**Background**

Reception areas, care homes and university laboratories want a wheeled humanoid service robot that can meet people, talk with them, and hand over or set down small things. It shares rooms with people who have no training in robots.

**Goals**

- Show by its face whom it attends to and when it speaks. See, hear, and show short messages.
- Look at people from at least 1.1 m above the floor.
- Hold 0.8 kg in each hand at arm's length, at least 500 mm from the shoulder. Set things on tables 700 to 800 mm high.
- Carry a further 100 N on the base.
- Drive ahead at 0.6 m/s or more with its arms down, and notice obstacles on every side.
- Run for two hours from its own 12 V supply.

**Constraints**

- Twenty robots a year, in the middle price range for such machines.
- Dry indoor floors, with ramps up to 1:12 taken with the arms down.
- Pass a 700 mm door opening with the arms down. At most 1.6 m high and 30 kg, so that two people can lift it.
- Charge at the existing dock. Its three contacts stand in a level row, 25 mm apart and 100 mm above the floor. They carry 17 V at 4 A, the return in the middle, and 18 V at 2 A for the electronics.
- A stop control within a standing person's reach must take a 150 N blow without tipping the robot. Releasing it must start nothing. No arm may fall freely after a stop.
- One person changes the batteries with hand tools in ten minutes, leaving all other equipment in place.

The designer's answer:

**A tall body on a small footprint**

Two requirements pull against each other: eyes above 1.1 m, and a base that turns easily in a doorway. I make the base 364 mm wide over its skirts and put the heavy things in it. Two 12 V packs of 2.4 kg each lie on the floor plate.

Two 178 mm wheels drive, 60 mm ahead of the base's middle, and two casters follow in the rear corners. A single middle caster would be cheaper. I estimate the centre of mass 96 mm behind the axle and 560 mm up. Beside that point the support reaches 119 mm to each side with two casters, but only 84 mm with one, so the pair stays. With the casters turned forward, 132 mm of support remains behind the centre of mass, and the robot tips back at atan(132/560) = 13 degrees.

A hard stop throws the body forward, so two ball rollers hang 126 mm ahead of the axle. They must clear the foot of a ramp, where the floor rises 126/12 = 10.5 mm. I hang them at 16 mm, and they catch a forward tip at about 7 degrees.

A lifting column would extend the working height, but the tables don't need it. With the shoulders fixed at 1,027 mm and the grip 599 mm from them, the hand still reaches 241 mm beyond the base's front at a table height of 700 mm. A lift would add mass up high for nothing.

The fixed column is a folded box, 130 mm wide and 76 mm deep at its narrowest. Both loaded arms held forward bring about 19 N m. The two 2 mm sides alone bear that at 19,000/3,850 = 5 MPa. Its foot is screwed through the deck into two 3 mm bulkheads, which also carry the wheels, so the load reaches the floor plate directly.

**A shoulder that holds its own arm**

Each arm has six axes and two gripping drives. With the arm level, the payload asks 0.8 × 9.81 × 0.599 = 4.7 N m of the shoulder. The arm's own weight brings that to an estimated 9.3 N m. A large bus servo with 13.5 N m of stall torque could drive the joint directly, but it would hold at 69% of stall and overheat. I use a 10.8 N m servo and a 20:64 spur stage instead. The servo then gives 9.3/3.2 = 2.9 N m, or 27% of stall, and the joint is rated at 9.7 N m.

The price is speed. Unloaded, the joint turns at 35/3.2 rpm, or 66 degrees a second. At rated torque I expect about 47, below the 60 that I set as its working speed, so that figure has to come down for a loaded arm.

The gears are module 1 with a 7 mm face. At 9.7 N m the teeth carry 9.7/0.032 = 303 N, so both wheels are quenched and tempered 42CrMo4. Each pinion runs in two bearings of its own, and the servo gives torque alone. The pitch shaft runs in two bearings 69 mm apart.

The other joints are direct. The elbow needs about 4.4 N m of its rated 4.5, the wrist about 1.2 of 1.3. Bending joints are forks, with the servo's horn on one side and a ball-bearing idler on the other. The twist and roll joints and the neck's pan have crossed-roller bearings, 30 × 41 × 5 mm, so no servo output in the arms or the neck carries bending alone. At the elbow two 3 mm dowels take the torque: 8.4 N m at the peak puts 525 N on each, or 88 MPa on the 2 mm sheet.

The gripping servos press with 1.3/0.091 = 14 N at the fingertips. Holding 0.8 kg between two faces then needs a friction coefficient of 0.27, so the gripping surfaces are rubber.

**Twenty robots a year in folded sheet**

Moulded covers would need a tool for each shape, paid for by twenty robots a year. I make frame and skin from 5052-H32 aluminium sheet, laser-cut, folded and powder-coated: 1.5 mm for covers, 2 mm for frames, 3 and 4 mm where loads enter. This asks for flat faces, reliefs at the bends, and flanges with press nuts, since thin sheet holds no useful thread. Bearing and dowel seats are finished after bending.

Hubs, rings and bearing housings are turned from 6061-T6, and the loaded shafts from C45. Only the eye carriers and the gear covers are printed, in PA12.

I buy the 22 servos, gearmotors, wheels, casters, batteries, cameras and radio. For obstacles there are ten infrared rangers, six sonars and two motion sensors. The head pans and tilts, both eyes turn, and the jaw moves with the speech. The chest has a 3.5 inch display and a loudspeaker.

**Power, stopping and moving cables**

One pack feeds the servos and the other the wheels and logic, so a sagging servo supply cannot reset the controller. Over two hours each 13 Ah pack gives 6.5 A on average. All joints at rated torque would draw 21 A and empty the servo pack in 37 minutes, so the running time depends on the duty.

The stop button faces upward on the chest's lid, 1.2 m high, with the start button on the other side of the marker camera. A 150 N blow acts 12 mm ahead of the casters' nearest position, so on a level floor it cannot tip the robot. On a shelf behind the chest it would act 60 mm behind them, and tip the robot on a ramp. The relays hold themselves in, so only the start button restores power. After a stop the servos' supply lies across a resistor, which brakes the motors.

The main harness climbs inside the column. A loom leaves each side of the chest for the shoulder, and a second loops outside to the upper arm. The second bends no tighter than 3.6 diameters. The first bends to about 18 mm with the arm overhead, only 1.5 times its 12 mm conduit. Replacing the conduit as a wearing part doesn't save the cores in it, so before release this loom needs a wider loop or another exit from the chest.

**Building and opening it**

The base is built upward from the floor plate. The column's foot goes onto the open deck, then the column, then the chest with the drives for shoulder pitch. The shoulder housings with their lift drives follow. Arms and head are built on the bench and hung on. The packs go in last. They come out behind four screws in the rear panel and two in a strap, while cage, boards and radio stay.

**Check against the brief**

- Face, sight, hearing and messages: met in function; how people read the face is to be tested.
- Eye height: met, 1,285 mm against 1,100.
- Reach: met, 599 mm against 500. Tables: met, the hand reaches 241 mm beyond the base at 700 mm and 293 at 800.
- 0.8 kg in each hand: to be tested. By my estimates the rated torques cover it, with only 4% to spare at the shoulder and 2% at the elbow.
- 100 N on the base: to be tested.
- Speed: met at 12 V, where 80 rpm on 178 mm wheels gives 0.75 m/s against 0.6. At the packs' 10 V cut-off about 0.62 is left, to be tested.
- Obstacles on every side: sensors face all ways; coverage is to be tested.
- Two hours on 12 V: to be tested, once a typical duty is worked out that keeps the servos under 6.5 A on average.
- Ramps: missed, though the rollers clear. With 23 kg of robot and 100 N on the base, each wheel needs 326/12/2 × 0.089 = 1.2 N m, and more to start. The motors are rated at 2.2, but I expect them to sustain only about 1. To be tested. The wheels have no holding brake, so a robot that stops on a ramp creeps downhill. It needs gearmotors that sustain more than 1.2 N m, with spring-applied brakes that close once it has slowed to a creep; they will be longer and dearer. Only 20 mm lie between the present motors' tails, so their choice and their room have to be worked out with the wider base.
- Door: met, under 540 mm over the arm looms, of 700.
- Height: met, 1,430 mm over the ears, of 1,600.
- Mass: met. The design figure is 21 kg, and my sum by links is nearly 23, of 30 allowed; the wider base and the braked motors must keep within the rest.
- Dock: met for contact positions, 25 mm apart and 100 mm up. The feed's 18 × 2 = 36 W covers the logic's 12 × 1.8 + 5 × 0.5 = 24 W; charging is to be tested. The chest stays 8 mm ahead of the contacts and clears a wall above the dock; a button shelf would stand 34 mm behind them.
- Stop: met for a downward blow, as the button is struck, and for the restart. On a ramp, with the casters turned forward, the blow brings 150 × 0.088 = 13 N m, against 206 × 0.085 = 17.5; across the ramp it brings 150 × 0.065 = 10, against 206 × 0.064 = 13. On a shelf behind the chest it would bring 150 × 0.157 = 24 and tip the robot. Reach past the turned head is to be tried. A sideways push of 150 N up there would tip the robot. The wider base below stands 206 × 0.189/1.2 = 32 N there; none that passes the door stands 150. Whether the brief's blow includes such a push is still to be asked of the buyer. The joints have no brakes, and a loaded arm should sink at about 35 degrees a second; to be tested.
- Battery change: six screws; the time is to be tested.
- Volume suits the processes; price is not costed, and has to be before release.

Stability remains the main compromise. The worst arm pose leaves an estimated 4.6 degrees sideways. Among people it should stand 10, and this base misses that. Raised and loaded, the arms lift the centre of mass by an estimated 70 mm, to 630. Wheels and casters must move out by 630 × (tan 10° − tan 4.6°) = 60 mm, say 70, which makes the base 504 mm wide and heavier. Bulkheads, skirts and wheel bays have to be laid out anew for it. Forward and backward, 10 degrees in the worst pose are still to be shown. A caught caster may tip the robot from 0.73 m/s with the arms down, and from 0.56 in the worst pose. The controller therefore allows only 0.3 m/s backward or with an arm out.

**Too easily tipped to be let among people**

The model that follows still has the narrow base, the unbraked gearmotors and the tightly bent looms from the chest. All three changes hold up its release.

design.py (build123d, millimetres) builds the pieces and their assembly, and ends with product, the parts list, where each made piece names the folder of its shop programs. Its other words: bodies: what moves as one, the first standing still; joins: how the copies of a body hold; joints: a tree, each at 0 in the pose drawn; stops: copies that meet at the end of a range; couples: gears, screws, belts and cables; rolls: how it runs on the floor; cables: drawn only; order: each copy with the way it comes from, and how far; show: about six seconds of the product at work; along: threaded on before the wire is fixed; carries: the load of its use; yearly: how many are made in a year; spec: the ratings, loads, sizes and flows of such a product; drives: what moves each axis; tools: tool points with their payload; tolerances: datums, sizes and fits that matter, by piece. Part 1 of 5:

FILE: design.py
"""Hawk service robot: two arms and an animated head on a column and a wheeled base. x is forward, y to its left."""

from contextlib import contextmanager
from itertools import combinations
from math import cos, pi, radians, sin, tan, acos, degrees
from typing import NamedTuple

from build123d import *


# ---------------------------------------------------------------- sheet and fasteners
SKIN, FRAME, PLATE, SLAB = 1.5, 2, 3, 4  # covers, frames, load plates, backing plates
BEND_RADIUS = {SKIN: 1.5, FRAME: 2, PLATE: 4}
LIP, FRAME_LIP, PLATE_LIP = 15, 17, 23  # widths of screw flanges
EDGE, END, CORNER = 6, 10, 2  # a screw from its flange's edge and end; corner radius
SEAM_GAP, REACH = 0.4, 3.5  # open corners of covers; depth of a cut through sheet
PRESS, TIGHT, SLIP, FLOAT = 0.01, 0.005, 0.02, 0.1  # a bore under its bearing (M7), a shaft over it (k5), a shaft under a reamed bore, end float
PITCH = {2: 0.4, 2.5: 0.45, 3: 0.5, 4: 0.7, 5: 0.8, 6: 1, 8: 1.25, 12: 1, 16: 1, 20: 1.5}
CLEAR = {2: 2.4, 2.5: 2.9, 3: 3.4, 4: 4.5, 5: 5.5, 6: 6.5, 8: 8.5, 12: 12.3, 16: 16.3, 20: 20.5}
CLINCH = {2.5: (4.2, 6.3, 1.5), 3: (4.2, 6.3, 1.5), 4: (5.4, 7.9, 2)}  # press nuts: shank, body, height
HEAD = {2: (4, 1.6, 1.3), 2.5: (4.7, 1.4, 1.5), 3: (5.7, 1.65, 2), 4: (7.6, 2.2, 2.5), 5: (9.5, 2.75, 3)}  # ISO 7380, M2 ISO 7045: across, high, key
NUT = {2.5: (5, 2), 5: (8, 4.7), 6: (10, 3.2), 8: (13, 4), 12: (18, 6), 16: (24, 8), 20: (26, 6)}  # ISO 4032, from M6 ISO 4035, M20 a gland's: flats, high
SUNK_HEAD, DOWEL, DOWEL_LENGTH = 6.72, 4, 10  # ISO 10642 M3 across; ISO 2338
HORN_DOWEL = 3  # two of them take the torque of an arm servo's horn
SHIM = 0.5  # a fork is so much wider than what slides into it; a shim, picked to suit, then fills the gap

# ---------------------------------------------------------------- the pose
POSE = {"Left": dict(pitch=-3, lift=3, twist=0, elbow=27, roll=0, wrist=10, fingers=3, thumb=0),
        "Right": dict(pitch=16, lift=32, twist=0, elbow=27, roll=-10, wrist=-6, fingers=0, thumb=3)}
ARM_RANGE = dict(pitch=(-20, 190), lift=(-20, 95), twist=(-105, 105), elbow=(0, 130), roll=(-90, 90), wrist=(-85, 60), fingers=(0, 60), thumb=(0, 60))
HEAD_PAN, CAMERA_TILT = -33, 25

# ---------------------------------------------------------------- base, about the middle of its footprint on the floor
SKIRT = [(203, 96), (180, 150), (146, 182), (-76, 182), (-203, 118)]  # corners of its left half
SKIRT_FOOT, EAVES, NOSE, TAIL, DECK = 57, 150, 172, 164, 227  # heights
DECK_HALF, DECK_FRONT, DECK_REAR = 108, 30, -135
FLOOR = 58  # underside of the floor plate
HANDLE_X, HANDLE_WIDTH, HANDLE_ANGLE, HANDLE_SLOT, HANDLE_BAR = (-118, 18), 36, 48, (88, 22), 8
VENT_REAR, VENT_LENGTHS, VENT_TOP, VENT_PITCH, VENT_WIDTH = (-75, -69, -63, -57), (64, 87, 110, 133), 190, 9, 4
WHEEL_X, WHEEL_Y, WHEEL_D, TYRE, RIM_D = 60, 140, 178, 25, 150
WHEEL_BAY = (WHEEL_X - 91, WHEEL_Y - 17.5)  # its rear and inner edge; it is open to the side, so that a wheel comes off
BULKHEAD_Y, BULKHEAD_X, BULKHEAD_HEEL = 85, (-112, WHEEL_X + 38), -138
CASTER_AT, CASTER_STEM, CASTER_WHEEL, CASTER_TRAIL = (-180, 88), (8, 10), 40, 12
ROLLER_AT, ROLLER_BALL, ROLLER_CENTRE = (186, 100), 16, 14  # the ball's centre is counted from its cup's seat
ROLLER_LIFT = 16  # the rollers clear a door sill and the foot of a 1:12 ramp, and catch a forward tip at 7 degrees
BATTERY, BATTERY_X, FOAM, FOAM_FREE = (166, 67, 92), -89, 3.5, 5  # a pack of ten F cells at its largest, held by foam that is squeezed 30%
LINER, LINER_WINDOW, PACK_PLAY = (136, 64, 2), (100, 40, 8), 0.5  # plastic between the packs and all metal round them
CAGE_FOOT, CAGE_EAR, STRAP_HIGH = (70, 24), 20, 36  # widths of the front and the side feet; how far feet and ears stand out
POWER_BOARD, SERVO_BOARD, SMALL_BOARD, SHOULDER_BOARD = (112, 132), (112, 100), (84, 64), (48, 44)
BOARD, BOARD_CORNER, BOARD_HOLE, BOARD_INSET, STANDOFF = 1.6, 3, 3.2, 4, 10
POWER_BOARD_X, SMALL_BOARD_AT, RADIO_X, RADIO, MEDIA = -100, (128, 38), -18, (48, 90, 22), (-55, 118)
RANGER_WINDOW, RANGER_SCREWS, SONAR_WINDOW, SONAR_SCREWS, DOME_D, DOME_SCREWS = (30, 8.5), 37, (35, 17), 44, 23, 34
CAMERA_X, CAMERA_FOOT, CAMERA_BODY, CAMERA_EYE, CAMERA_SCREWS = 106, 96, 76, (10, 61), 60
ANTENNA_AT, ANTENNA_LENGTH, ANTENNA_LEAN, LONG_ANTENNA = (19, 36), 132, 10, 160
CONTACT_BLOCK, CONTACT_Z, CONTACT_PITCH, CONTACT_SCREWS = (110, 28, 8), 100, 25, 92
CONTACTS = [(k * CONTACT_PITCH, 0) for k in (-1, 0, 1)]  # the dock's charge, return and logic feed

# ---------------------------------------------------------------- column, about the middle of its foot
COLUMN_X, COLUMN_HALF, COLUMN_HEIGHT, KNEE, BELT = -62, 65, 690, 187, 639
COLUMN_FRONT, COLUMN_REAR = (53, 33, 71), (-52, -43, -54)  # x at foot, knee and top
SIDE_HOLES = [(-14 - 1.6 * k, 270 + 40 * k) for k in range(7)]
GRILLE, COLUMN_HOLE = [(33 * i, 36 + 33 * j) for i in (-1, 0, 1) for j in range(4)], 15
RIBS, RIB_LENGTH = [(-4, 228), (5, 575)], 44
TIE_Y, FOOT_SCREWS, FOOT_HALF, FOOT_HIGH = 52, (-30, 0, 30), 44, 24

# ---------------------------------------------------------------- chest, about the middle of the shoulder axis
CHEST_X, SHOULDER_Z, SHOULDER_Y = -58, 1027, 152
CHEST_HALF, CHEST_REAR, CHEST_TOP, CHEST_SEAT = 76, -147, 168, -50
COLLAR, CREASE, RIBCAGE, WAIST = (-37, 82, CHEST_TOP), (71, 99, 112), (118, 82, -75), (68.5, COLUMN_HALF + 2, DECK + COLUMN_HEIGHT - SHOULDER_Z)
BREAST_EDGE = [(99, 55), (87.5, -20)]  # half width and height of the front plate's kinks
NECK_OPENING, DISPLAY_WINDOW, DISPLAY, DISPLAY_Z = (96, 100, 34), (54, 71), (62, 80, 12), 19
FLANK_HOLES, FLANK_WINDOW = [(17, 78, 22), (57, 78, 22), (69, 34, 22), (94, -50, 18)], [(-18, 151, 2), (6, 113, 4), (52, 115, 2)]
LOOM_EXIT, POSTS = (78, -6), [(42, 54), (44, -46)]  # two white posts stand beside each loom
WALL_Y, WALL_X, WALL_TOP, WALL_SCREWS = 32, (-56, 50), 100, (-43, 38)
NECK_X, OPENING_X, NECK_TOP, NECK_HALF, NECK_FRONT = 32, 21, 140, 25, 66
MARKER, MARKER_X, BUTTON_Y = (50, 50, 28), -98, 44  # stop and start buttons stand on either side of the marker camera

# ---------------------------------------------------------------- spur stage of each shoulder axis
MODULE, PINION_TEETH, GEAR_TEETH, FACE, BACKLASH = 1, 20, 64, 7, 0.06
CENTRES, STAGE = MODULE * (PINION_TEETH + GEAR_TEETH) / 2, GEAR_TEETH / PINION_TEETH
SHAFT_D, GEAR_HUB, HUB_D, KEY = 17, 16, 28, (5, 12)  # key DIN 6885 A 5 x 5 x 12
SPLINE, SPLINE_ROOT, SPLINE_TEETH = 8, 7, 15  # the serrated output of the shoulder servo
STAGE_GAP, STAGE_HALF, STAGE_POSTS, STAGE_DOWEL = 10, 31, (30, 62), 46  # between its two plates; from the wheel's axis toward the pinion
DOWEL_SLOT = 4.8  # length of the guard's slot, which takes up the scatter of the dowels' distance
STOP_RADIUS, STOP_BEYOND = 25, 5  # the pitch wheel's pin meets the guard so many degrees beyond the range
FLANGE_BOLTS, CARTRIDGE_BOLTS, LIFT_BOLTS = 27, 42, 10

# ---------------------------------------------------------------- arm; each link about its own joint, hanging
HOUSING_X, HOUSING_IN, HOUSING_OUT, HOUSING_BACK, HOUSING_TOP, HOUSING_FOOT = 31, -42, 49, 24, 127, -34
HOUSING_HOLES, HOUSING_HOLE = [(31, 97), (11, 97), (31, 77), (11, 77), (31, 57)], 8
LOOM_NOTCH, CAP_DROP = (-15, -8), 78  # the looms' ways in and out, clear of the twist servo at both ends of the lift
YOKE_HALF, YOKE_X, YOKE_REAR, YOKE_FOOT, YOKE_TOP = 33, 35, -90, -84, 20
UPPER_ARM, UPPER_TOP, UPPER_X, UPPER_Y = 248, -99, 30, 25 + SHIM / 2
LOOM_ENTRY, COVER_HOLES, COVER_HOLE = (-14, -135), [(-10, -126), (10, -126)], 5  # in the upper arm's outer face; in the forearm's cover
FOREARM, FOREARM_END, FOREARM_Y, FOREARM_FRONT, FOREARM_BACK = 228, -165, 30 + SHIM / 2, 22.5, ((-28, -45), -20)
FOREARM_SIDE = [(-20, 20, 14), (16, 24, 10), (23, 0, 20), (23, -62, 0), (18, -146, 30), (27, FOREARM_END, 2), (-27, FOREARM_END, 2), (-21, -146, 30), (-33, -55, 20), (-28, -30, 10), (-31, -12, 10)]
CRADLE_TOP, CRADLE_HALF, CLEVIS_FOOT, CLEVIS_HALF = 53, 28, -28, 26
PALM_HALF, PALM_FOOT, DIGIT_Y, DIGIT_Z = 32, -96, 16, -50
KNUCKLE, FINGERTIP, LINK_HALF, FINGER_WIDTH, PAD_D = (6, -56), (-10.5, -90), 4.5, 12, 11
THUMB_PAD, PALM_PAD, TRIM_WALL, TRIM_DEPTH = 48, (28, 54, 2), 1.2, 3  # rubber on thumb, palm and edges

# ---------------------------------------------------------------- head, about the tilt axis
MASK_X, MASK_HALF, TEMPLE_X, TEMPLE_Y, MASK_TOP, BROW = 72, 88, 53, 115, 159, 128
EYE_X, EYE_Y, EYE_Z, EYE, LENS = 38, 76, 80, (26, 44, 36), (25, 24)
EYE_WINDOW = [(15, -10, 0), (15, 52, 0), (24, 82, 6), (42, 91, 6), (108, 91, 2), (108, 69, 2), (66, 55, 8), (40, 51, 3), (50, -2, 0), (50, -10, 0)]
CHEEK_TIP, CHEEK_EDGE, CHEEK_HOLES, NOSE_TIP = (50, -2), 33, [(101, 54), (101, 35), (76, 25)], 52
CROWN_TOP, CROWN_REAR, CROWN_BAND = 156, -42, 30
EAR = [(-50, 226, 3), (28, 201, 4), (51, 125, 20), (51, 34, 2), (26, 44, 10), (-5, 81, 20)]
EAR_HOLES, EAR_HOLE = [(-17, 185), (11, 175), (16, 112)], 16
MOUTH_X, MOUTH_HALF, LIP_Z, JAW_Z, JAW_AXIS = 68, 35, (17, 40), (-3, 15), (36, 27)
JAW_NOTCH = (44, -21)  # in the jaw's floor: the neck clevis enters it when the head looks down with the mouth open
POST_X, POST_HALF = -25, 28

# ---------------------------------------------------------------- split grommets: bore, hole in the sheet, grip; each hole passes its cable's plug
GROMMETS = {"Arm": (11, 16, FRAME), "Wrist": (6, 14, FRAME), "Palm": (3, 5.5, 2 * FRAME), "Wall": (5, 12, PLATE), "Head": (12, 20, PLATE), "Deck": (39, 44, FRAME), "Camera": (15, 19, FRAME)}
PALM_SLOT = 9  # the palm's is drawn out by so much, for a flat lead 2.5 x 8 and its plug 4 x 12
LOOM_D, ARM_LOOM_D = 12, 10  # the conduits from chest to shoulder, and from shoulder to upper arm
TIE_BEHIND, TIE_PEG, TIE_STAND = 9, 5, 8.5
CLIP_FOOT, CLIP_ROOM, CLIP_WALL, CLIP_LANE = (12, 14, 1), (9, 3.4), 1.2, 2.8  # a clip takes three leads side by side

# ---------------------------------------------------------------- keyed sockets of the boards, from each board's middle
POWER_SOCKETS = {"servo pack": (42, 50), "base pack": (42, -50), "servo warmth": (51, 36), "base warmth": (52, -36), "body": (42, 16), "wheels": (40, -32), "dock": (-48, 14), "switch": (-8, -51),
                 "control": (49, -11), "logic": (39, -14), "camera": (27, -3), "radio": (27, -12), "media": (27, -21), "lamp": (27, -30)}
DRIVER_SOCKETS = {"supply": (-35, 0), "left motor": (16, 26), "right motor": (-12, 26), "control": (36, 0)}
CONTROLLER_SOCKETS = {"supply": (-35, 10), "radio": (-35, -10), "driver": (-12, -26), "left rangers": (14, 26), "right rangers": (18, -26), "sonars": (35, 0)}
SERVO_SOCKETS = {"power": (-47, 0), "left arm": (-42, 30), "right arm": (-42, -30), "left pitch": (-17, 43), "right pitch": (-17, -43), "control": (6, 44), "data": (0, -44), "media": (18, -44),
                 "front": (31, 44), "stop": (38, -44), "marker": (49, 28), "head": (49, 4), "eyes": (49, -22)}
SHOULDER_SOCKETS = {"in": (17, 9), "out": (17, -9), "lift": (-18, 11), "twist": (-17, -9)}

# ---------------------------------------------------------------- features of folded sheet
AXES = {"X": Vector(1, 0, 0), "Y": Vector(0, 1, 0), "Z": Vector(0, 0, 1)}
FLIP = Rot(180, 0, 0)


class Facet(NamedTuple):
    """A flat of a folded piece: its outer face, out to the sharp corners. The metal lies behind the plane."""
    plane: Plane
    corners: list
    radii: tuple = ()


class Seam(NamedTuple):
    """A row of screws: each spot lies under a head and points out; grip is the sheet between head and press nut."""
    spots: list
    grip: float
    size: float = 3


def way(name):
    return AXES[name[1]] * (1 if name[0] == "+" else -1)


def point(name, at, u, v):
    """The point of a face square to an axis; u and v are the other two axes, in the order x, y, z."""
    return Vector({"X": (at, u, v), "Y": (u, at, v), "Z": (u, v, at)}[name[1]])


def level(name, at):
    return Plane(point(name, at, 0, 0), x_dir=point(name, 0, 1, 0), z_dir=way(name))


def slope(a, b, across, out):
    """The plane through a and b that holds the direction across, and looks toward out."""
    normal = (Vector(b) - Vector(a)).cross(Vector(across)).normalized()
    return Plane(a, x_dir=across, z_dir=normal if normal.dot(Vector(out)) > 0 else -normal)


def meet(a, b, c):
    n = [p.z_dir for p in (a, b, c)]
    return sum((n[k - 2].cross(n[k - 1]) * p.origin.dot(n[k]) for k, p in enumerate((a, b, c))), Vector()) / n[0].dot(n[1].cross(n[2]))


def butt(own, other):
    """Where a cover's flat ends at an open corner, so that it clears its neighbour."""
    between = (other.z_dir - own.z_dir).normalized()
    corner = meet(own, other, Plane(own.origin, z_dir=own.z_dir.cross(other.z_dir)))
    return Plane(corner, z_dir=between).offset(-SKIN * other.z_dir.dot(between) - SEAM_GAP / 2)


def opposite(plane):
    """The same plane on the robot's other side."""
    across = lambda v: Vector(v.X, -v.Y, v.Z)
    return Plane(across(plane.origin), x_dir=across(plane.x_dir), z_dir=across(plane.z_dir))


def twin(place):
    return Location(opposite(Plane(place)))


def both(places):
    return [*places, *map(twin, places)]


def pair(facet):
    return facet, Facet(opposite(facet.plane), [Vector(c.X, -c.Y, c.Z) for c in facet.corners], facet.radii)


def wall(name, at, outline):
    """A flat square to an axis, from corners (u, v) or (u, v, radius)."""
    return Facet(level(name, at), [point(name, at, *c[:2]) for c in outline], tuple(c[2] if len(c) > 2 else 0 for c in outline))


def bounded(plane, *sides):
    return Facet(plane, [meet(plane, a, b) for a, b in zip(sides, (*sides[1:], sides[0]))])


def whole(half, axis=0):
    """An outline from its half, mirrored in its first or second coordinate."""
    return [*half, *[tuple(-v if k == axis else v for k, v in enumerate(c)) for c in half[::-1] if c[axis]]]


def sides_of(facet):
    """Each edge of a flat, with the direction that leads from it into the flat."""
    edges = list(zip(facet.corners, [*facet.corners[1:], facet.corners[0]]))
    normal = sum((a.cross(b) for a, b in edges), Vector()).normalized()
    return [(a, b, normal.cross(b - a).normalized()) for a, b in edges]


def lip(facet, plane, start, end, width=LIP):
    """A flange that lies in plane, bent from the flat's edge there; it leaves start and end of that edge free (counted up z, then x, then y)."""
    a, b, into = next(s for s in sides_of(facet) if all(abs((p - plane.origin).dot(plane.z_dir)) < 1e-4 for p in s[:2]))
    a, b = sorted((a, b), key=lambda p: (round(p.Z, 2), round(p.X, 2), p.Y))
    along = (b - a).normalized()
    out = plane.z_dir.cross(along)
    out *= width if out.dot(facet.plane.z_dir) * into.dot(plane.z_dir) > 0 else -width
    a, b = a + along * start, b - along * end
    return Facet(plane, [a, b, b + out, a + out], (0, 0, CORNER, CORNER))


def row(flange, count, above):
    """Evenly spaced screw spots along a flange, on the outside of the sheet that covers it."""
    a, b, _, d = flange.corners
    along, back = (b - a).normalized(), (a - d).normalized()
    first, run = d + back * EDGE + flange.plane.z_dir * above, (b - a).length
    steps = [run / 2] if count == 1 else [END + k * (run - 2 * END) / (count - 1) for k in range(count)]
    return [Location(Plane(first + along * s, x_dir=along, z_dir=flange.plane.z_dir)) for s in steps]


def seam(flanges, count, above, t, mirrored=False):
    """The screws that hold a sheet of thickness above on flanges of thickness t."""
    places = [p for f in flanges for p in row(f, count, above)]
    return Seam(both(places) if mirrored else places, above + t)


def box_outline(u, v, radii=(0, 0, 0, 0)):
    return [(*c, r) for c, r in zip(((u[0], v[0]), (u[1], v[0]), (u[1], v[1]), (u[0], v[1])), radii)]


def spots(name, at, places):
    return [Location(Plane(point(name, at, u, v), x_dir=point(name, 0, 1, 0), z_dir=way(name))) for u, v in places]


def on(plane, name, u, v, turn=0):
    """The spot of a slanted plane that is seen at (u, v) along an axis; its x is level, unless it is turned."""
    at = meet(plane, *(Plane(point(name, 0, u, v), z_dir=d) for k, d in AXES.items() if k != name[1]))
    return Location(Plane(at, x_dir=AXES["Z"].cross(plane.z_dir), z_dir=plane.z_dir)) * Rot(0, 0, turn)


def around(place, points, z=0):
    return [place * Pos(x, y, z) for x, y in points]


def circle_of(d, count=4, first=45):
    return [(d / 2 * cos(radians(first + 360 * k / count)), d / 2 * sin(radians(first + 360 * k / count))) for k in range(count)]


def grid(dx, dy):
    return [(i * dx / 2, j * dy / 2) for i in (-1, 1) for j in (-1, 1)]


def shared_edge(parent, child):
    for a, b, into_child in sides_of(child):
        along = (b - a).normalized()
        for c, d, into_parent in sides_of(parent):
            lo, hi = sorted((p - a).dot(along) for p in (c, d))
            if max((p - a).cross(along).length for p in (c, d)) < 1e-4 and min(hi, (b - a).length) - max(lo, 0) > 3:
                return a, along, ((lo, hi), (0, (b - a).length)), (into_parent, into_child)


def folded(t, *facets):
    """Sheet of thickness t behind the flats. Each is bent from the first earlier one whose edge it shares, with reliefs where a bend ends in the blank."""
    radius, bends, flats = BEND_RADIUS.get(t), [], []
    for k, child in enumerate(facets[1:], 1):
        j, (origin, along, edges, into) = next((j, e) for j in range(k) if (e := shared_edge(facets[j], child)))
        normal = facets[j].plane.z_dir
        angle, skin = normal.get_angle(child.plane.z_dir), radius + t if into[1].dot(normal) < 0 else -radius
        back, span = abs(skin) * tan(radians(angle) / 2), [max(e[0] for e in edges), min(e[1] for e in edges)]
        bends.append(dict(flats=(j, k), origin=origin, along=along, edges=edges, into=into, angle=angle, back=back, span=span,
                          ends=[origin + along * s for s in span], axis=Axis(origin + into[0] * back - normal * skin, normal.cross(child.plane.z_dir))))
    corners = [(p, 1.45 * max(a["back"], b["back"]) + t) for a, b in combinations(bends, 2) for p in a["ends"] for q in b["ends"] if (p - q).length < 2 * t]
    for k, facet in enumerate(facets):
        flat = lambda p: tuple(facet.plane.to_local_coords(p))[:2]
        own = [(b, b["flats"].index(k)) for b in bends if k in b["flats"]]
        with BuildSketch() as sketch:
            outline(facet, flat)
            for b, side in own:
                at = lambda s, depth: flat(b["origin"] + b["along"] * s + b["into"][side] * depth)
                runs_on = [abs(b["edges"][side][e] - b["span"][e]) > 2.5 * t for e in (0, 1)]
                s0, s1 = (b["span"][e] + (2 * e - 1) * (0 if runs_on[e] else 2.5 * t + 2 * b["back"]) for e in (0, 1))
                shape([at(s0, -t), at(s1, -t), at(s1, b["back"]), at(s0, b["back"])], Mode.SUBTRACT)
                for s in [s for s, cut in zip((s0 - t / 2, s1 + t / 2), runs_on) if cut]:
                    SlotCenterPoint(at(s, b["back"] / 2), at(s, b["back"] + t / 2), t, mode=Mode.SUBTRACT)
            for p, relief in corners:
                if abs(facet.plane.to_local_coords(p).Z) < 1e-3 and any((p - q).length < 2 * t for b, _ in own for q in b["ends"]):
                    with Locations(flat(p)):
                        Circle(relief, mode=Mode.SUBTRACT)
        flats.append(facet.plane.location * max(sketch.faces(), key=lambda f: f.area))
        for b, side in own:
            root = b["origin"] + b["into"][side] * b["back"]
            ends = [(Vector(v) - root).dot(b["along"]) for v in flats[-1].vertices() if (Vector(v) - root).cross(b["along"]).length < 1e-4]
            b["span"] = [max(b["span"][0], min(ends)), min(b["span"][1], max(ends))]
    with BuildPart(mode=Mode.PRIVATE) as blank:
        for facet, flat in zip(facets, flats):
            extrude(flat, amount=t, dir=-facet.plane.z_dir)
        for b in bends:
            p, q = (b["origin"] + b["along"] * s + b["into"][0] * b["back"] for s in b["span"])
            deep = facets[b["flats"][0]].plane.z_dir * t
            revolve(Face(Wire.make_polygon([p, q, q - deep, p - deep])), b["axis"], b["angle"])
    add(blank.part)


def shape(points, mode=Mode.ADD):
    turning = sum(a[0] * b[1] - a[1] * b[0] for a, b in zip(points, [*points[1:], points[0]]))
    return Polygon(*(points if turning > 0 else points[::-1]), align=None, mode=mode)


def outline(facet, flat):
    """The flat's outline with its rounded corners."""
    face = Face(Wire.make_polygon([flat(c) for c in facet.corners]))
    for corner, radius in zip(facet.corners, facet.radii):
        if radius:
            face = face.fillet_2d(radius, [face.vertices().sort_by_distance((*flat(corner), 0))[0]])
    add(face if face.normal_at().Z > 0 else -face)


def holes(places, d, depth=REACH):
    with Locations(*places):
        Hole(d / 2, depth)


def in_line(length):
    return [(-length / 2, 0), (length / 2, 0)]


def screw_holes(*seams):
    for seam in seams:
        holes(seam.spots, CLEAR[seam.size], seam.grip + 0.5)


def nut_holes(*seams):
    for seam in seams:
        holes(seam.spots, CLINCH[seam.size][0], seam.grip + 0.5)


def reamed(seats):
    """Seats (spots, diameter), opened together in one jig after bending."""
    for places, d in seats:
        holes(places, d, SLAB + 0.5)


def sunk_holes(places):
    with Locations(*places):
        CounterSinkHole(CLEAR[3] / 2, SUNK_HEAD / 2, SLAB + 1, 90)


def slots(places, length, width):
    with BuildSketch(*[p * Pos(0, 0, 1) for p in places]) as sketch:
        SlotOverall(length, width)
    extrude(sketch.sketch, amount=-1 - REACH, mode=Mode.SUBTRACT)


def windows(places, length, width, radius=1):
    with BuildSketch(*[p * Pos(0, 0, 1) for p in places]) as sketch:
        RectangleRounded(length, width, radius)
    extrude(sketch.sketch, amount=-1 - REACH, mode=Mode.SUBTRACT)


def cut_out(facet, depth=REACH):
    with BuildSketch(facet.plane.offset(1)) as sketch:
        outline(facet, lambda p: tuple(facet.plane.to_local_coords(p))[:2])
    extrude(sketch.sketch, amount=depth + 1, dir=-facet.plane.z_dir, mode=Mode.SUBTRACT)


# ---------------------------------------------------------------- features of turned and bought pieces
class Turning(NamedTuple):
    """Steps (diameter, from z, to z) of the outside and of the bore, and the chamfer of their edges."""
    outside: list
    inside: list = []
    edge: float = 0.3


def contour(steps, edge, bore=False):
    """The line (radius, z) of those steps, with a lead-in on each edge that stands out."""
    line, sign = [], 1 if bore else -1
    for k, (d, z0, z1) in enumerate(steps):
        proud = [not 0 <= j < len(steps) or (steps[j][0] - d) * sign > 2 * edge for j in (k - 1, k + 1)]
        line += [(d / 2 + sign * edge, z0), (d / 2, z0 + edge)] if proud[0] and edge else [(d / 2, z0)]
        line += [(d / 2, z1 - edge), (d / 2 + sign * edge, z1)] if proud[1] and edge else [(d / 2, z1)]
    return line


def revolved(line, mode=Mode.ADD):
    with BuildSketch(Plane.XZ) as sketch:
        shape(line)
    revolve(sketch.sketch, Axis.Z, mode=mode)


def turned(sizes):
    ends = [(0, sizes.outside[-1][2]), (0, sizes.outside[0][1])]
    revolved(contour(sizes.outside, sizes.edge) + (contour(sizes.inside, sizes.edge, True)[::-1] if sizes.inside else ends))


def block(x, y, z, mode=Mode.ADD):
    with Locations((x[0], y[0], z[0])):
        Box(x[1] - x[0], y[1] - y[0], z[1] - z[0], align=Align.MIN, mode=mode)


def disc(d, z0, z1, at=((0, 0),), mode=Mode.ADD):
    with Locations(*[(x, y, (z0 + z1) / 2) for x, y in at]):
        Cylinder(d / 2, abs(z1 - z0), mode=mode)


def tapped(places, d, depth):
    """Blind holes at the thread's size, down from each spot."""
    with Locations(*places):
        Cylinder(d / 2, depth, align=(Align.CENTER, Align.CENTER, Align.MAX), mode=Mode.SUBTRACT)


def threads(places, d, depth, male=False):
    return [{"male": male, "d": d, "pitch": PITCH[d], "from": list(p.position), "to": list((p * Pos(0, 0, -depth)).position)} for p in places]


# ---------------------------------------------------------------- base
UP, ACROSS, AHEAD = (0, 0, 1), (0, 1, 0), (1, 0, 0)
FRONT, SIDE, REAR = level("+X", SKIRT[0][0]), level("+Y", SKIRT[2][1]), level("-X", SKIRT[-1][0])
BOW, SHOULDER, _, QUARTER = (slope((*a, 0), (*b, 0), UP, (*a, 0)) for a, b in zip(SKIRT, SKIRT[1:]))
HEM, DECK_TOP = level("-Z", SKIRT_FOOT), level("+Z", DECK)
ROOF = slope((0, SKIRT[2][1], EAVES), (0, DECK_HALF, DECK), AHEAD, UP)
BONNET = slope((DECK_FRONT, 0, DECK), (SKIRT[0][0], 0, NOSE), ACROSS, UP)
BOOT = slope((DECK_REAR, 0, DECK), (SKIRT[-1][0], 0, TAIL), ACROSS, UP)
HIP = slope((*SKIRT[3], EAVES), (DECK_REAR, DECK_HALF, DECK), Vector(*SKIRT[4], TAIL) - Vector(*SKIRT[3], EAVES), UP)
UNDER_DECK, UNDER_BONNET, FLOOR_TOP = DECK_TOP.offset(-FRAME), BONNET.offset(-FRAME), FLOOR + PLATE

LEFT_INSIDE = [p.offset(-SKIN) for p in (BOW, SHOULDER, SIDE, QUARTER)]
FLOOR_FLAT = bounded(level("-Z", FLOOR), FRONT.offset(-SKIN), *LEFT_INSIDE, REAR.offset(-SKIN), *map(opposite, LEFT_INSIDE[::-1]))
FLOOR_FRONT_LIP = lip(FLOOR_FLAT, FRONT.offset(-SKIN), 128, 28, PLATE_LIP)
FLOOR_SIDE_LIPS = [lip(FLOOR_FLAT, LEFT_INSIDE[3], *ends, PLATE_LIP) for ends in ((14, 98), (98, 14))]
FLOOR_REAR_LIP = lip(FLOOR_FLAT, REAR.offset(-SKIN), 194, 16, PLATE_LIP)  # the packs slide out between it and its twin
FRONT_SKIRT_SEAM, REAR_PANEL_SEAM = seam([FLOOR_FRONT_LIP], 1, SKIN, PLATE, True), seam([FLOOR_REAR_LIP], 1, SKIN, PLATE, True)
SIDE_SHELL_SEAM = seam(FLOOR_SIDE_LIPS, 1, SKIN, PLATE)
SKIRT_FLAT = bounded(SIDE, HEM, LEFT_INSIDE[1], ROOF, QUARTER)
CORNER_LIP = lip(SKIRT_FLAT, LEFT_INSIDE[1], 7, 62)  # tucks behind the front skirt
CORNER_SEAM = seam([CORNER_LIP], 1, SKIN, SKIN)

NOSE_FLAT = bounded(FRONT, HEM, BOW, UNDER_BONNET, opposite(BOW))
BOW_FLAT = bounded(BOW, HEM, SHOULDER, UNDER_BONNET, FRONT)
NOSE_LIP, BOW_LIP = lip(NOSE_FLAT, UNDER_BONNET, 25, 25), lip(BOW_FLAT, UNDER_BONNET, 14, 14)
NOSE_SEAM = Seam(row(NOSE_LIP, 2, FRAME) + both(row(BOW_LIP, 1, FRAME)), FRAME + SKIN)
ROOF_FLAT = bounded(ROOF, SIDE, LEFT_INSIDE[1], UNDER_BONNET, UNDER_DECK, HIP)
ROOF_LIPS = [lip(ROOF_FLAT, UNDER_DECK, 22, 12, 20), lip(ROOF_FLAT, UNDER_BONNET, 25, 25)]
ROOF_SEAM = seam(ROOF_LIPS, 2, FRAME, SKIN)
BOOT_FLAT = bounded(BOOT, REAR, butt(BOOT, HIP), UNDER_DECK, opposite(butt(BOOT, HIP)))
BOOT_LIP = lip(BOOT_FLAT, UNDER_DECK, 30, 30)
BOOT_SEAM = seam([BOOT_LIP], 2, FRAME, SKIN)

BULKHEAD_SEAM = Seam(spots("+Z", FLOOR_TOP + PLATE, [(x, BULKHEAD_Y + 15) for x in (-126, -107, WHEEL_X - 32, WHEEL_X + 29)]), 2 * PLATE, 4)
COLUMN_SEAM = Seam(spots("+Z", DECK + FRAME, [(COLUMN_X + x, TIE_Y) for x in FOOT_SCREWS]), 2 * FRAME + PLATE, 4)
CASTER = Pos(*CASTER_AT, FLOOR) * FLIP
ROLLER = Pos(*ROLLER_AT, FLOOR) * FLIP
AXLE = Location(Plane((WHEEL_X, BULKHEAD_Y, WHEEL_D / 2), x_dir=UP, z_dir=ACROSS))
PACK_FOOT, PACK_Y = FLOOR_TOP + LINER[2], (BATTERY[1] + PACK_PLAY) / 2
PACK_REAR, PACK_MIDDLE = BATTERY_X - BATTERY[0] / 2, PACK_FOOT + BATTERY[2] / 2
CAGE_HALF, CAGE_TOP, CAGE_FRONT = (at + LINER[2] + FRAME for at in (PACK_Y + BATTERY[1] / 2 + PACK_PLAY, PACK_FOOT + BATTERY[2] + PACK_PLAY, PACK_REAR + BATTERY[0]))
CAGE_REAR, CAGE_SOLE, CAGE_HEEL = PACK_REAR - FOAM + FRAME, FLOOR_TOP + FRAME, BULKHEAD_HEEL - 4 - CAGE_FOOT[1] / 2
CAGE_SEAM = Seam(both(spots("-Z", FLOOR, [(CAGE_FRONT + 11, 22), (CAGE_HEEL, CAGE_HALF + 11)])), FRAME + PLATE, 4)
CAGE_WINDOWS = [*both(spots("+Y", CAGE_HALF, [(BATTERY_X, PACK_MIDDLE)])), *spots("+X", CAGE_FRONT, [(0, PACK_MIDDLE)])]  # air to the packs
CAGE_LINERS = [p * Pos(0, 0, -FRAME) * FLIP for p in CAGE_WINDOWS + both(spots("+Z", CAGE_TOP, [(BATTERY_X, PACK_Y)]))]
STRAP_AT = Location(Plane((PACK_REAR - FOAM, 0, PACK_MIDDLE), x_dir=ACROSS, z_dir=(-1, 0, 0)))
PACK_SEAM = Seam(around(STRAP_AT, [(s * (CAGE_HALF + 11), 0) for s in (-1, 1)], SLAB), SLAB + FRAME, 4)  # from behind, into ears that stand outside the cage
POWER_BOARD_AT = Pos(POWER_BOARD_X, 0, CAGE_TOP - FRAME + STANDOFF) * Rot(0, 0, 180)  # its plugs and fuses lie behind the rear panel
CONTROLLER_AT, DRIVER_AT = both([Pos(*SMALL_BOARD_AT, FLOOR + STANDOFF)])
RADIO_AT, RADIO_SCREWS = Pos(RADIO_X, 0, CAGE_TOP - FRAME + STANDOFF), [(0, s * (RADIO[1] / 2 + 6)) for s in (-1, 1)]
MEDIA_AT = Location(Plane((MEDIA[0], BULKHEAD_Y, MEDIA[1]), x_dir=UP, z_dir=ACROSS))
MEDIA_SEAM = Seam(around(MEDIA_AT, RADIO_SCREWS, FRAME), FRAME + PLATE)

middle = lambda k: [(a + b) / 2 for a, b in zip(SKIRT[k], SKIRT[k + 1])]
FRONT_RANGERS = [on(FRONT, "+X", 0, 82), *both([on(FRONT, "+X", 82, 87, 90), on(BOW, "+X", middle(0)[1], 92, 90), on(SHOULDER, "+X", middle(1)[1], 108, 90)])]
FRONT_SONARS = [on(FRONT, "+X", 0, 142), *both([on(BOW, "+X", middle(0)[1], 148)])]
SIDE_RANGER, ROOF_DOME, ROOF_PORT = on(SIDE, "+Y", 133, 114, 90), on(ROOF, "+Y", 116, 179), on(ROOF, "+Y", 57, 198)
REAR_RANGER, REAR_SONAR, MAIN_SWITCH = on(REAR, "-X", -50, 138), on(REAR, "-X", 0, 138), on(BOOT, "-X", -80, 195)
CONTACT_AT = on(REAR, "-X", 0, CONTACT_Z)
CONTACT_SEAM = Seam(around(CONTACT_AT, in_line(CONTACT_SCREWS), CONTACT_BLOCK[2]), CONTACT_BLOCK[2] + SKIN)
SIDE_ANTENNA = on(HIP, "+Z", -118, 143)
ANTENNAS, LAMP = both([Pos(*ANTENNA_AT, DECK)]), on(BONNET, "+Z", 54, -81)
CAMERA = on(BONNET, "+Z", CAMERA_X, 0, -90)
within = lambda place: place * Pos(0, 0, -SKIN) * FLIP
SIDE_CLIP, DOME_CLIP = within(on(SHOULDER, "+X", 174, 140)), within(on(SHOULDER, "+X", 158, 150, 90))  # they hold the sensors' leads off the tyres
BULKHEAD_CLIPS = spots("+Y", PLATE - BULKHEAD_Y, [(x, 140) for x in (30, -100)])  # of the rear sensors' leads, on the right bulkhead's inner face
PANEL_CLIPS = [within(on(REAR, "-X", -80, z)) for z in (CONTACT_Z, 120)]  # the rear panel swings aside about its leads


def board_holes(size):
    if size == SHOULDER_BOARD:
        return [(0, s * (size[1] / 2 - BOARD_INSET)) for s in (-1, 1)]
    return grid(size[0] - 2 * BOARD_INSET, size[1] - 2 * BOARD_INSET)


def ranger_cuts(places):
    windows(places, *RANGER_WINDOW, 2)
    holes([p for at in places for p in around(at, in_line(RANGER_SCREWS))], CLEAR[3])


def sonar_cuts(places):
    slots(places, *SONAR_WINDOW)
    holes([p for at in places for p in around(at, in_line(SONAR_SCREWS))], CLEAR[3])


def mirrored(part):
    with BuildPart() as other:
        add(part)
        mirror(about=Plane.XZ, mode=Mode.REPLACE)
    return other.part


def make_floor_plate():
    with BuildPart() as floor:
        folded(PLATE, FLOOR_FLAT, *[f for flange in (FLOOR_FRONT_LIP, *FLOOR_SIDE_LIPS, FLOOR_REAR_LIP) for f in pair(flange)])
        windows(both([Pos(WHEEL_X, WHEEL_BAY[1] + 35, FLOOR_TOP)]), 2 * (WHEEL_X - WHEEL_BAY[0]), 70, 6)
        screw_holes(CAGE_SEAM)
        nut_holes(FRONT_SKIRT_SEAM, REAR_PANEL_SEAM, *[s._replace(spots=both(s.spots)) for s in (SIDE_SHELL_SEAM, BULKHEAD_SEAM)])
        holes(both([CASTER]), CLEAR[CASTER_STEM[0]])
        holes(both([ROLLER]), CLEAR[STEM_THREAD[0]])
        holes(both(around(CONTROLLER_AT, board_holes(SMALL_BOARD), -STANDOFF)), CLINCH[3][0])
    return floor.part


def bulkhead():
    rear, front = BULKHEAD_X
    sole = FLOOR_TOP + PLATE
    with BuildPart() as plate:
        web = wall("+Y", BULKHEAD_Y, [(BULKHEAD_HEEL, sole), (front, sole), (front, 130, 10), (10, DECK - FRAME), (rear, DECK - FRAME), (rear, 150, 10), (BULKHEAD_HEEL, 90, 10)])
        feet = [wall("+Z", sole, box_outline(x, (BULKHEAD_Y, BULKHEAD_Y + 24), (0, 0, 4, 4))) for x in ((BULKHEAD_HEEL, WHEEL_X - 20), (WHEEL_X + 20, front))]
        folded(PLATE, web, *feet, lip(web, UNDER_DECK, 0, 0, BULKHEAD_Y - TIE_Y + 10))
        screw_holes(BULKHEAD_SEAM)
        nut_holes(COLUMN_SEAM, AXLE_SEAM)
        holes([AXLE], AXLE_HOUSING.outside[0][0] + 0.2)
        holes(around(AXLE, MOTOR_SCREWS), CLEAR[3])
        slots(spots("+Y", BULKHEAD_Y, [(-55, 184)]), 80, 30)  # cable way
    return plate.part


def make_left_bulkhead():
    with BuildPart() as plate:
        add(bulkhead())
        nut_holes(MEDIA_SEAM)
    return plate.part


def make_right_bulkhead():
    return mirrored(bulkhead())


def make_battery_cage():  # open at the back and smooth inside: the packs slide out by themselves
    out, leg, about_middle = CAGE_HALF + CAGE_EAR, CAGE_HALF - 2 * FRAME - 0.5, lambda middle, size: (middle - size / 2, middle + size / 2)
    with BuildPart() as cage:
        folded(FRAME, wall("+Z", CAGE_TOP, box_outline((CAGE_REAR, CAGE_FRONT), (-CAGE_HALF, CAGE_HALF))),
               *pair(wall("+Y", CAGE_HALF, box_outline((CAGE_REAR, CAGE_FRONT - 2 * FRAME - 0.5), (CAGE_SOLE, CAGE_TOP)))),
               wall("+X", CAGE_FRONT, box_outline((-leg, leg), (CAGE_SOLE, CAGE_TOP))),
               *pair(wall("+X", CAGE_REAR, box_outline((CAGE_HALF, out), about_middle(PACK_MIDDLE, STRAP_HIGH), (0, 3, 3, 0)))),
               *pair(wall("+Z", CAGE_SOLE, box_outline(about_middle(CAGE_HEEL, CAGE_FOOT[1]), (CAGE_HALF, out), (0, 0, 3, 3)))),
               wall("+Z", CAGE_SOLE, box_outline((CAGE_FRONT, CAGE_FRONT + CAGE_EAR), about_middle(0, CAGE_FOOT[0]), (0, 3, 3, 0))))
        windows(CAGE_WINDOWS, *LINER_WINDOW)
        nut_holes(CAGE_SEAM, PACK_SEAM)
        holes(around(POWER_BOARD_AT, board_holes(POWER_BOARD), -STANDOFF) + around(RADIO_AT, RADIO_SCREWS, -STANDOFF), CLINCH[3][0])
    return cage.part


def make_battery_liner():
    with BuildPart() as liner:
        with BuildSketch():
            RectangleRounded(*LINER[:2], 4)
            RectangleRounded(*LINER_WINDOW, mode=Mode.SUBTRACT)
        extrude(amount=LINER[2])
    return liner.part


def make_battery_strap():  # shuts the cage, and presses the packs against its front
    with BuildPart() as strap:
        with BuildSketch():
            RectangleRounded(2 * (CAGE_HALF + CAGE_EAR), STRAP_HIGH, 3)
        extrude(amount=SLAB)
        screw_holes(seen_from(STRAP_AT.inverse(), PACK_SEAM))
    return strap.part


def make_battery_pad():
    with BuildPart() as pad:
        with BuildSketch():
            RectangleRounded(2 * BATTERY[1] - 10, STRAP_HIGH - 6, 5)
        extrude(amount=FOAM_FREE)
    return pad.part


def make_front_skirt():
    with BuildPart() as skirt:
        corner = bounded(SHOULDER, HEM, SIDE, ROOF, UNDER_BONNET, BOW)
        folded(SKIN, NOSE_FLAT, *pair(BOW_FLAT), *pair(corner), NOSE_LIP, *pair(BOW_LIP))
        ranger_cuts(FRONT_RANGERS)
        sonar_cuts(FRONT_SONARS)
        screw_holes(FRONT_SKIRT_SEAM, CORNER_SEAM._replace(spots=both(CORNER_SEAM.spots)))
        nut_holes(NOSE_SEAM)
    return skirt.part


def side_shell():
    quarter = bounded(QUARTER, HEM, SIDE, butt(QUARTER, HIP), butt(QUARTER, REAR))
    hip = bounded(HIP, ROOF, UNDER_DECK, butt(HIP, BOOT), butt(HIP, QUARTER))
    with BuildPart() as shell:
        folded(SKIN, SKIRT_FLAT, ROOF_FLAT, quarter, hip, *ROOF_LIPS, CORNER_LIP)
        for k, (rear, length) in enumerate(zip(VENT_REAR, VENT_LENGTHS)):
            slots([on(ROOF, "+Y", rear + length / 2, VENT_TOP - k * VENT_PITCH)], length, VENT_WIDTH)
        ranger_cuts([SIDE_RANGER])
        holes([ROOF_DOME], DOME_D + 0.5)
        holes(around(ROOF_DOME, in_line(DOME_SCREWS)), CLEAR[3])
        holes([ROOF_PORT], 15)
        screw_holes(SIDE_SHELL_SEAM)
        nut_holes(ROOF_SEAM, CORNER_SEAM)
    return shell.part


def make_left_side_shell():
    return side_shell()


def make_right_side_shell():
    with BuildPart() as shell:
        add(mirrored(side_shell()))
        holes([twin(SIDE_ANTENNA)], CLEAR[6])
    return shell.part


def make_rear_panel():
    with BuildPart() as panel:
        folded(SKIN, bounded(REAR, HEM, butt(REAR, QUARTER), BOOT, opposite(butt(REAR, QUARTER))), BOOT_FLAT, BOOT_LIP)
        ranger_cuts([REAR_RANGER])
        sonar_cuts([REAR_SONAR])
        windows([MAIN_SWITCH], 19, 12.8, 0.2)
        holes(around(CONTACT_AT, CONTACTS), 16)
        screw_holes(REAR_PANEL_SEAM)
        nut_holes(BOOT_SEAM, CONTACT_SEAM)
    return panel.part


def make_deck():
    rise = Vector(0, cos(radians(HANDLE_ANGLE)), sin(radians(HANDLE_ANGLE)))
    grip = Plane((sum(HANDLE_X) / 2, DECK_HALF, DECK), x_dir=AHEAD, z_dir=Vector(AHEAD).cross(rise))
    half = (HANDLE_X[1] - HANDLE_X[0]) / 2
    handle = Facet(grip, [grip.from_local_coords(c) for c in whole([(half, 0), (half - 8, HANDLE_WIDTH)])], (0, 10, 10, 0))
    edges = [ROOF.offset(SKIN), SHOULDER, BOW]
    with BuildPart() as deck:
        folded(FRAME, wall("+Z", DECK, box_outline((DECK_REAR, DECK_FRONT), (-DECK_HALF, DECK_HALF), (3, 0, 0, 3))),
               bounded(BONNET, DECK_TOP, *edges, FRONT, *map(opposite, edges[::-1])), *pair(handle))
        slots(both([grip.location * Pos(0, HANDLE_WIDTH - HANDLE_BAR - HANDLE_SLOT[1] / 2)]), *HANDLE_SLOT)
        screw_holes(NOSE_SEAM, BOOT_SEAM, *[s._replace(spots=both(s.spots)) for s in (ROOF_SEAM, COLUMN_SEAM)])
        holes(ANTENNAS, CLEAR[6])
        holes([LAMP], CLEAR[12])
        holes([COLUMN], GROMMETS["Deck"][1])  # way of the main harness
        holes([CAMERA], GROMMETS["Camera"][1])
        holes(around(CAMERA * Rot(0, 0, 90), in_line(CAMERA_SCREWS)), CLEAR[4])
    return deck.part


def make_contact_block():
    with BuildPart() as insulator:
        with BuildSketch():
            RectangleRounded(*CONTACT_BLOCK[:2], 5)
        extrude(amount=CONTACT_BLOCK[2])
        with Locations(*CONTACTS):
            Hole(CLEAR[5] / 2)
        with Locations(*in_line(CONTACT_SCREWS)):
            Hole(CLEAR[3] / 2)
    return insulator.part


CONTACT, CONTACT_THREAD = Turning([(5, -18, 0), (18, 0, 4)], edge=0.5), 13


def make_charging_contact():
    with BuildPart() as contact:
        turned(CONTACT)
    return contact.part


# Wheel drive, along the axle from the bulkhead's outer face; seats for two bearings 6800
MOTOR_OFFSET = 7  # 37 mm gearhead: six M3, 3 deep, on 31 mm, and its shaft so far off their middle
MOTOR_BOLTS = [(x + MOTOR_OFFSET, y) for x, y in circle_of(31, 6, -90)]
MOTOR_SCREWS, AXLE_SEAM = MOTOR_BOLTS[:4], Seam(around(AXLE, [(-14, -14), (-14, 14)], 4), 4 + PLATE)  # the housing covers the two bolts by the shaft, and has two of its own
WHEEL_BOLTS, AXLE_BEARINGS, AXLE_SET_SCREW, HUB_SET_SCREW, AXLE_FLAT = circle_of(34), (19, 45), 10, 55, 4.2
AXLE_HOUSING = Turning([(22, -2.5, 0), (52, 0, 4), (24, 4, 50)], [(19.4, -2.5, 19), (19 - PRESS, 19, 24), (16.5, 24, 45), (19 - PRESS, 45, 50)])
WHEEL_AXLE = Turning([(15, 4, 18), (12, 18, 19), (10 + TIGHT, 19, 50), (10 - SLIP, 50, 67)])
WHEEL_HUB = Turning([(12, 50, 51), (22, 51, 59), (44, 59, 65), (16, 65, 68)], [(10, 50, 68)])
MOTOR_SOCKET, FLAT_LENGTH = (6, 16), 8
HOUSING_BOLTS = around(Pos(0, 0, 4), MOTOR_SCREWS) + [AXLE.inverse() * p for p in AXLE_SEAM.spots]
radial = lambda r, z: Location(Plane((r, 0, z), x_dir=UP, z_dir=AHEAD))

def make_axle_housing():
    with BuildPart() as housing:
        turned(AXLE_HOUSING)
        holes(HOUSING_BOLTS, CLEAR[3], 4)
        tapped([radial(13, AXLE_SET_SCREW)], 5, 8)  # way of the key to the set screw
    return housing.part


def make_wheel_axle():
    with BuildPart() as axle:
        turned(WHEEL_AXLE)
        disc(MOTOR_SOCKET[0], 4, 4 + MOTOR_SOCKET[1], mode=Mode.SUBTRACT)
        revolved([(0, 4), (MOTOR_SOCKET[0] / 2 + 0.3, 4), (0, 4.3 + MOTOR_SOCKET[0] / 2)], Mode.SUBTRACT)
        tapped([radial(8, AXLE_SET_SCREW)], 4, 8)
        block((AXLE_FLAT, 6), (-5, 5), (HUB_SET_SCREW - FLAT_LENGTH / 2, HUB_SET_SCREW + FLAT_LENGTH / 2), Mode.SUBTRACT)
    return axle.part


def make_wheel_hub():
    with BuildPart() as hub:
        turned(WHEEL_HUB)
        tapped(around(Pos(0, 0, 65), WHEEL_BOLTS), 4, 6)
        tapped([radial(12, HUB_SET_SCREW)], 4, 12)
    return hub.part


# A roller's stem, down from the floor plate's underside
ROLLER_SEAT, ROLLER_TOP, STEM_THREAD, STEM_HOLE = FLOOR - ROLLER_LIFT - ROLLER_BALL / 2 - ROLLER_CENTRE, -10, (8, 8), (6, 12)
ROLLER_STEM = Turning([(STEM_THREAD[0], ROLLER_TOP, 0), (16, 0, ROLLER_SEAT)])


def make_roller_stem():
    with BuildPart() as stem:
        turned(ROLLER_STEM)
        tapped([Pos(0, 0, ROLLER_SEAT)], *STEM_HOLE)
    return stem.part


# ---------------------------------------------------------------- column
def cover_flats(xs, top, out):
    """The two flats of the column's front or back, and their left flanges."""
    lower, upper = (slope((xs[k], 0, (0, KNEE)[k]), (xs[k + 1], 0, (KNEE, top)[k]), ACROSS, out) for k in (0, 1))
    inside = level("+Y", COLUMN_HALF - FRAME)
    flats = [bounded(upper, inside, lower, opposite(inside), level("+Z", top - 0.5)), bounded(lower, inside, upper, opposite(inside), level("-Z", 0.5))]
    return flats, [lip(flats[0], inside, 10, 14), lip(flats[1], inside, 34, 10)]


FRONT_FLATS, FRONT_LIPS = cover_flats(COLUMN_FRONT, BELT, AHEAD)
BACK_FLATS, BACK_LIPS = cover_flats(COLUMN_REAR, COLUMN_HEIGHT, (-1, 0, 0))
COLUMN_FRONT_SEAM, COLUMN_BACK_SEAM = (Seam(both(row(a, 3, FRAME) + row(b, 2, FRAME)), FRAME + SKIN) for a, b in (FRONT_LIPS, BACK_LIPS))
RIB_FLAT = wall("+Z", 0, box_outline((-RIB_LENGTH / 2, RIB_LENGTH / 2), (FRAME - COLUMN_HALF, COLUMN_HALF - FRAME)))
RIB_LIP = lip(RIB_FLAT, level("+Y", COLUMN_HALF - FRAME), 0, 0, FRAME_LIP)
RIB_SEAM, RIB_PLACES = seam([RIB_LIP], 2, FRAME, FRAME, True), [Pos(x, 0, z) for x, z in RIBS]
FOOT_FLAT = wall("-Z", 0, box_outline((-FOOT_HALF, FOOT_HALF), (FRAME - COLUMN_HALF, COLUMN_HALF - FRAME)))
FOOT_LIP = lip(FOOT_FLAT, level("+Y", COLUMN_HALF - FRAME), 0, 0, FOOT_HIGH)
FOOT_SEAM = seam([FOOT_LIP], 3, FRAME, FRAME, True)._replace(size=4)
COLUMN_WEB = wall("+Y", COLUMN_HALF, [*zip(COLUMN_FRONT, (0, KNEE, BELT)), (COLUMN_FRONT[2], COLUMN_HEIGHT), *zip(COLUMN_REAR[::-1], (COLUMN_HEIGHT, KNEE, 0))])
BELLY_LIP = lip(COLUMN_WEB, level("+X", COLUMN_FRONT[2]), 10, 17, FRAME_LIP)  # the chest's front is screwed to it
BELLY_SEAM = seam([BELLY_LIP], 1, SKIN, FRAME)
COLUMN, CHEST = Pos(COLUMN_X, 0, DECK), Pos(CHEST_X, 0, SHOULDER_Z)
WALL_SEAM = Seam(spots("+Z", WAIST[2] + FRAME + PLATE, [(x, TIE_Y) for x in WALL_SCREWS]), 2 * FRAME + PLATE, 4)


def seen_from(frame, seam):
    return seam._replace(spots=[frame * p for p in seam.spots])


def make_column_foot():  # screwed to the deck while it lies open; the column's sides are screwed to it from outside
    with BuildPart() as foot:
        folded(FRAME, FOOT_FLAT, *pair(FOOT_LIP))
        holes([Pos(0, 0, FRAME)], GROMMETS["Deck"][1] + 5)  # round the deck's grommet
        screw_holes(seen_from(COLUMN.inverse(), COLUMN_SEAM._replace(spots=both(COLUMN_SEAM.spots))))
        nut_holes(FOOT_SEAM)
    return foot.part


def make_left_column_side():
    with BuildPart() as side:
        folded(FRAME, COLUMN_WEB, lip(COLUMN_WEB, level("+Z", COLUMN_HEIGHT), 7, 19, COLUMN_HALF - TIE_Y + 9), BELLY_LIP)
        holes(spots("+Y", COLUMN_HALF, SIDE_HOLES), COLUMN_HOLE)
        screw_holes(COLUMN_FRONT_SEAM, COLUMN_BACK_SEAM, FOOT_SEAM, *[seen_from(p, RIB_SEAM) for p in RIB_PLACES])
        nut_holes(BELLY_SEAM, seen_from(COLUMN.inverse() * CHEST, WALL_SEAM))
    return side.part


def make_right_column_side():
    return mirrored(make_left_column_side())


def make_column_front():
    with BuildPart() as front:
        folded(SKIN, *FRONT_FLATS, *pair(FRONT_LIPS[0]), *pair(FRONT_LIPS[1]))
        holes([on(FRONT_FLATS[1].plane, "+X", y, z) for y, z in GRILLE], COLUMN_HOLE)
        nut_holes(COLUMN_FRONT_SEAM)
    return front.part


def make_column_back():
    with BuildPart() as back:
        folded(SKIN, *BACK_FLATS, *pair(BACK_LIPS[0]), *pair(BACK_LIPS[1]))
        nut_holes(COLUMN_BACK_SEAM)
    return back.part


def make_column_rib():
    with BuildPart() as rib:
        folded(FRAME, RIB_FLAT, *pair(RIB_LIP))
        slots([Rot(0, 0, 90)], 70, 26)  # way of the main harness
        nut_holes(RIB_SEAM)
    return rib.part


# ---------------------------------------------------------------- servos: the output axis is z, the case lies behind z = 0 with its tail toward -x
class Servo(NamedTuple):
    length: float
    width: float
    thick: float
    nose: float  # from the axis to the near end
    holes: list  # tapped in both faces
    screw: float = 2.5
    horn: tuple = (22, 7)
    bolts: list = circle_of(16)


SHOULDER_SERVO = Servo(61, 40, 40, 13, [(x, y) for x in (-17, -41) for y in (-17, 17)])
ARM_SERVO = SHOULDER_SERVO._replace(length=65, thick=46)
WRIST_SERVO = Servo(41, 28, 35, 12, [(x, y) for x in (-13, -25) for y in (-10.5, 10.5)])
FACE_SERVO = Servo(30, 20, 22, 8, [(-18, -7), (-18, 7)], 2, (14, 4.5), [(0, -4.5), (0, 4.5)])
HORN_D, HORN_H = ARM_SERVO.horn
NEAR, FAR = slice(2), slice(2, 4)  # the pairs of holes in a face
HORN_DOWELS, HORN_DOWEL_DEPTH, HORN_MIDDLE = circle_of(16, 2, 0), 5.5, (3, 6.5)  # between an arm servo's horn screws; the tapped hole in its middle


def mount(at, out, tail):
    """A servo's place: its output points out, and its case runs toward tail."""
    return Location(Plane(at, x_dir=-Vector(tail), z_dir=out))


def behind(place, servo):
    """The servo's rear face, on its axis."""
    return place * Pos(0, 0, -servo.thick) * FLIP


def servo_cuts(place, servo, which=slice(None), opening=True):
    holes(around(place, servo.holes[which]), CLEAR[servo.screw])
    if opening:
        holes([place], servo.horn[0] + 2 - (servo is FACE_SERVO))


def horn_cuts(places, servo=ARM_SERVO):
    holes([p for at in places for p in around(at, servo.bolts)], CLEAR[servo.screw])


# ---------------------------------------------------------------- twist, wrist roll and neck pan, along the axis from the servo's face
# A crossed-roller bearing 30 x 41 x 5 takes their bending. A ring and a spacer clamp its outer race to the servo's plate, a hub and a spacer its inner race to the link
SLEW_SEAT, RING_TOP, ROLL_FLANGE, ROLL_TOP, TWIST_TOP = (5, 10), 11.5, 6, 12, YOKE_FOOT + FRAME - UPPER_TOP
CLAMP_GAP = 0.1  # ring and hub end so far short of their sheets, so that their screws bear on the races
RING_FOOT, HUB_TOPS = FRAME + CLAMP_GAP, (TWIST_TOP - CLAMP_GAP, ROLL_TOP - CLAMP_GAP)
RING_BORE = [(41.4, RING_FOOT, SLEW_SEAT[0]), (41 - PRESS, *SLEW_SEAT), (38, SLEW_SEAT[1], RING_TOP)]
TWIST_RING, ROLL_RING = Turning([(56, RING_FOOT, RING_TOP)], RING_BORE), Turning([(60, RING_FOOT, ROLL_FLANGE), (45, ROLL_FLANGE, RING_TOP)], RING_BORE)
TWIST_HUB, ROLL_HUB = (Turning([(33, 3.7, SLEW_SEAT[0]), (30 + TIGHT, *SLEW_SEAT), (30 - 2 * SLIP, SLEW_SEAT[1], top)], [(HORN_D + 0.05, 3.7, HORN_H), (10, HORN_H, top)]) for top in HUB_TOPS)
RACE_SPACER, TWIST_SPACER, ROLL_SPACER = (Turning([(d, 0, length)], [(bore, 0, length)], 0.1)
                                          for d, bore, length in ((41, 38.5, SLEW_SEAT[0] - FRAME), (33, 30, TWIST_TOP - SLEW_SEAT[1]), (33, 30, ROLL_TOP - SLEW_SEAT[1])))
RING_BOLTS, ROLL_BOLTS = grid(34, 34), WRIST_SERVO.holes[FAR] + [(24.5, y) for _, y in WRIST_SERVO.holes[FAR]]  # two of each go into the servo, two into press nuts
roll_seam = lambda place: Seam(around(place, ROLL_BOLTS[2:], ROLL_FLANGE), ROLL_FLANGE, 2.5)


def drilled_round(sizes, bolts):
    with BuildPart() as part:
        turned(sizes)
        with Locations(*bolts):
            Hole(CLEAR[2.5] / 2)
    return part.part


def make_twist_ring():
    return drilled_round(TWIST_RING, RING_BOLTS)


def make_twist_hub():
    with BuildPart() as hub:
        add(drilled_round(TWIST_HUB, ARM_SERVO.bolts))
        with Locations(*HORN_DOWELS):
            Hole((HORN_DOWEL + SLIP) / 2)
    return hub.part


def make_roll_ring():
    return drilled_round(ROLL_RING, ROLL_BOLTS)


def make_roll_hub():
    return drilled_round(ROLL_HUB, WRIST_SERVO.bolts)


def make_bearing_spacer(sizes):
    with BuildPart() as spacer:
        turned(sizes)
    return spacer.part


# ---------------------------------------------------------------- chest
CHEST_LID, CHEST_BACK, CHEST_SIDE, DOWN = level("+Z", CHEST_TOP), level("-X", CHEST_REAR), level("+Y", CHEST_HALF), (0, 0, -1)
on_centre = lambda p: (p[0], 0, p[2])
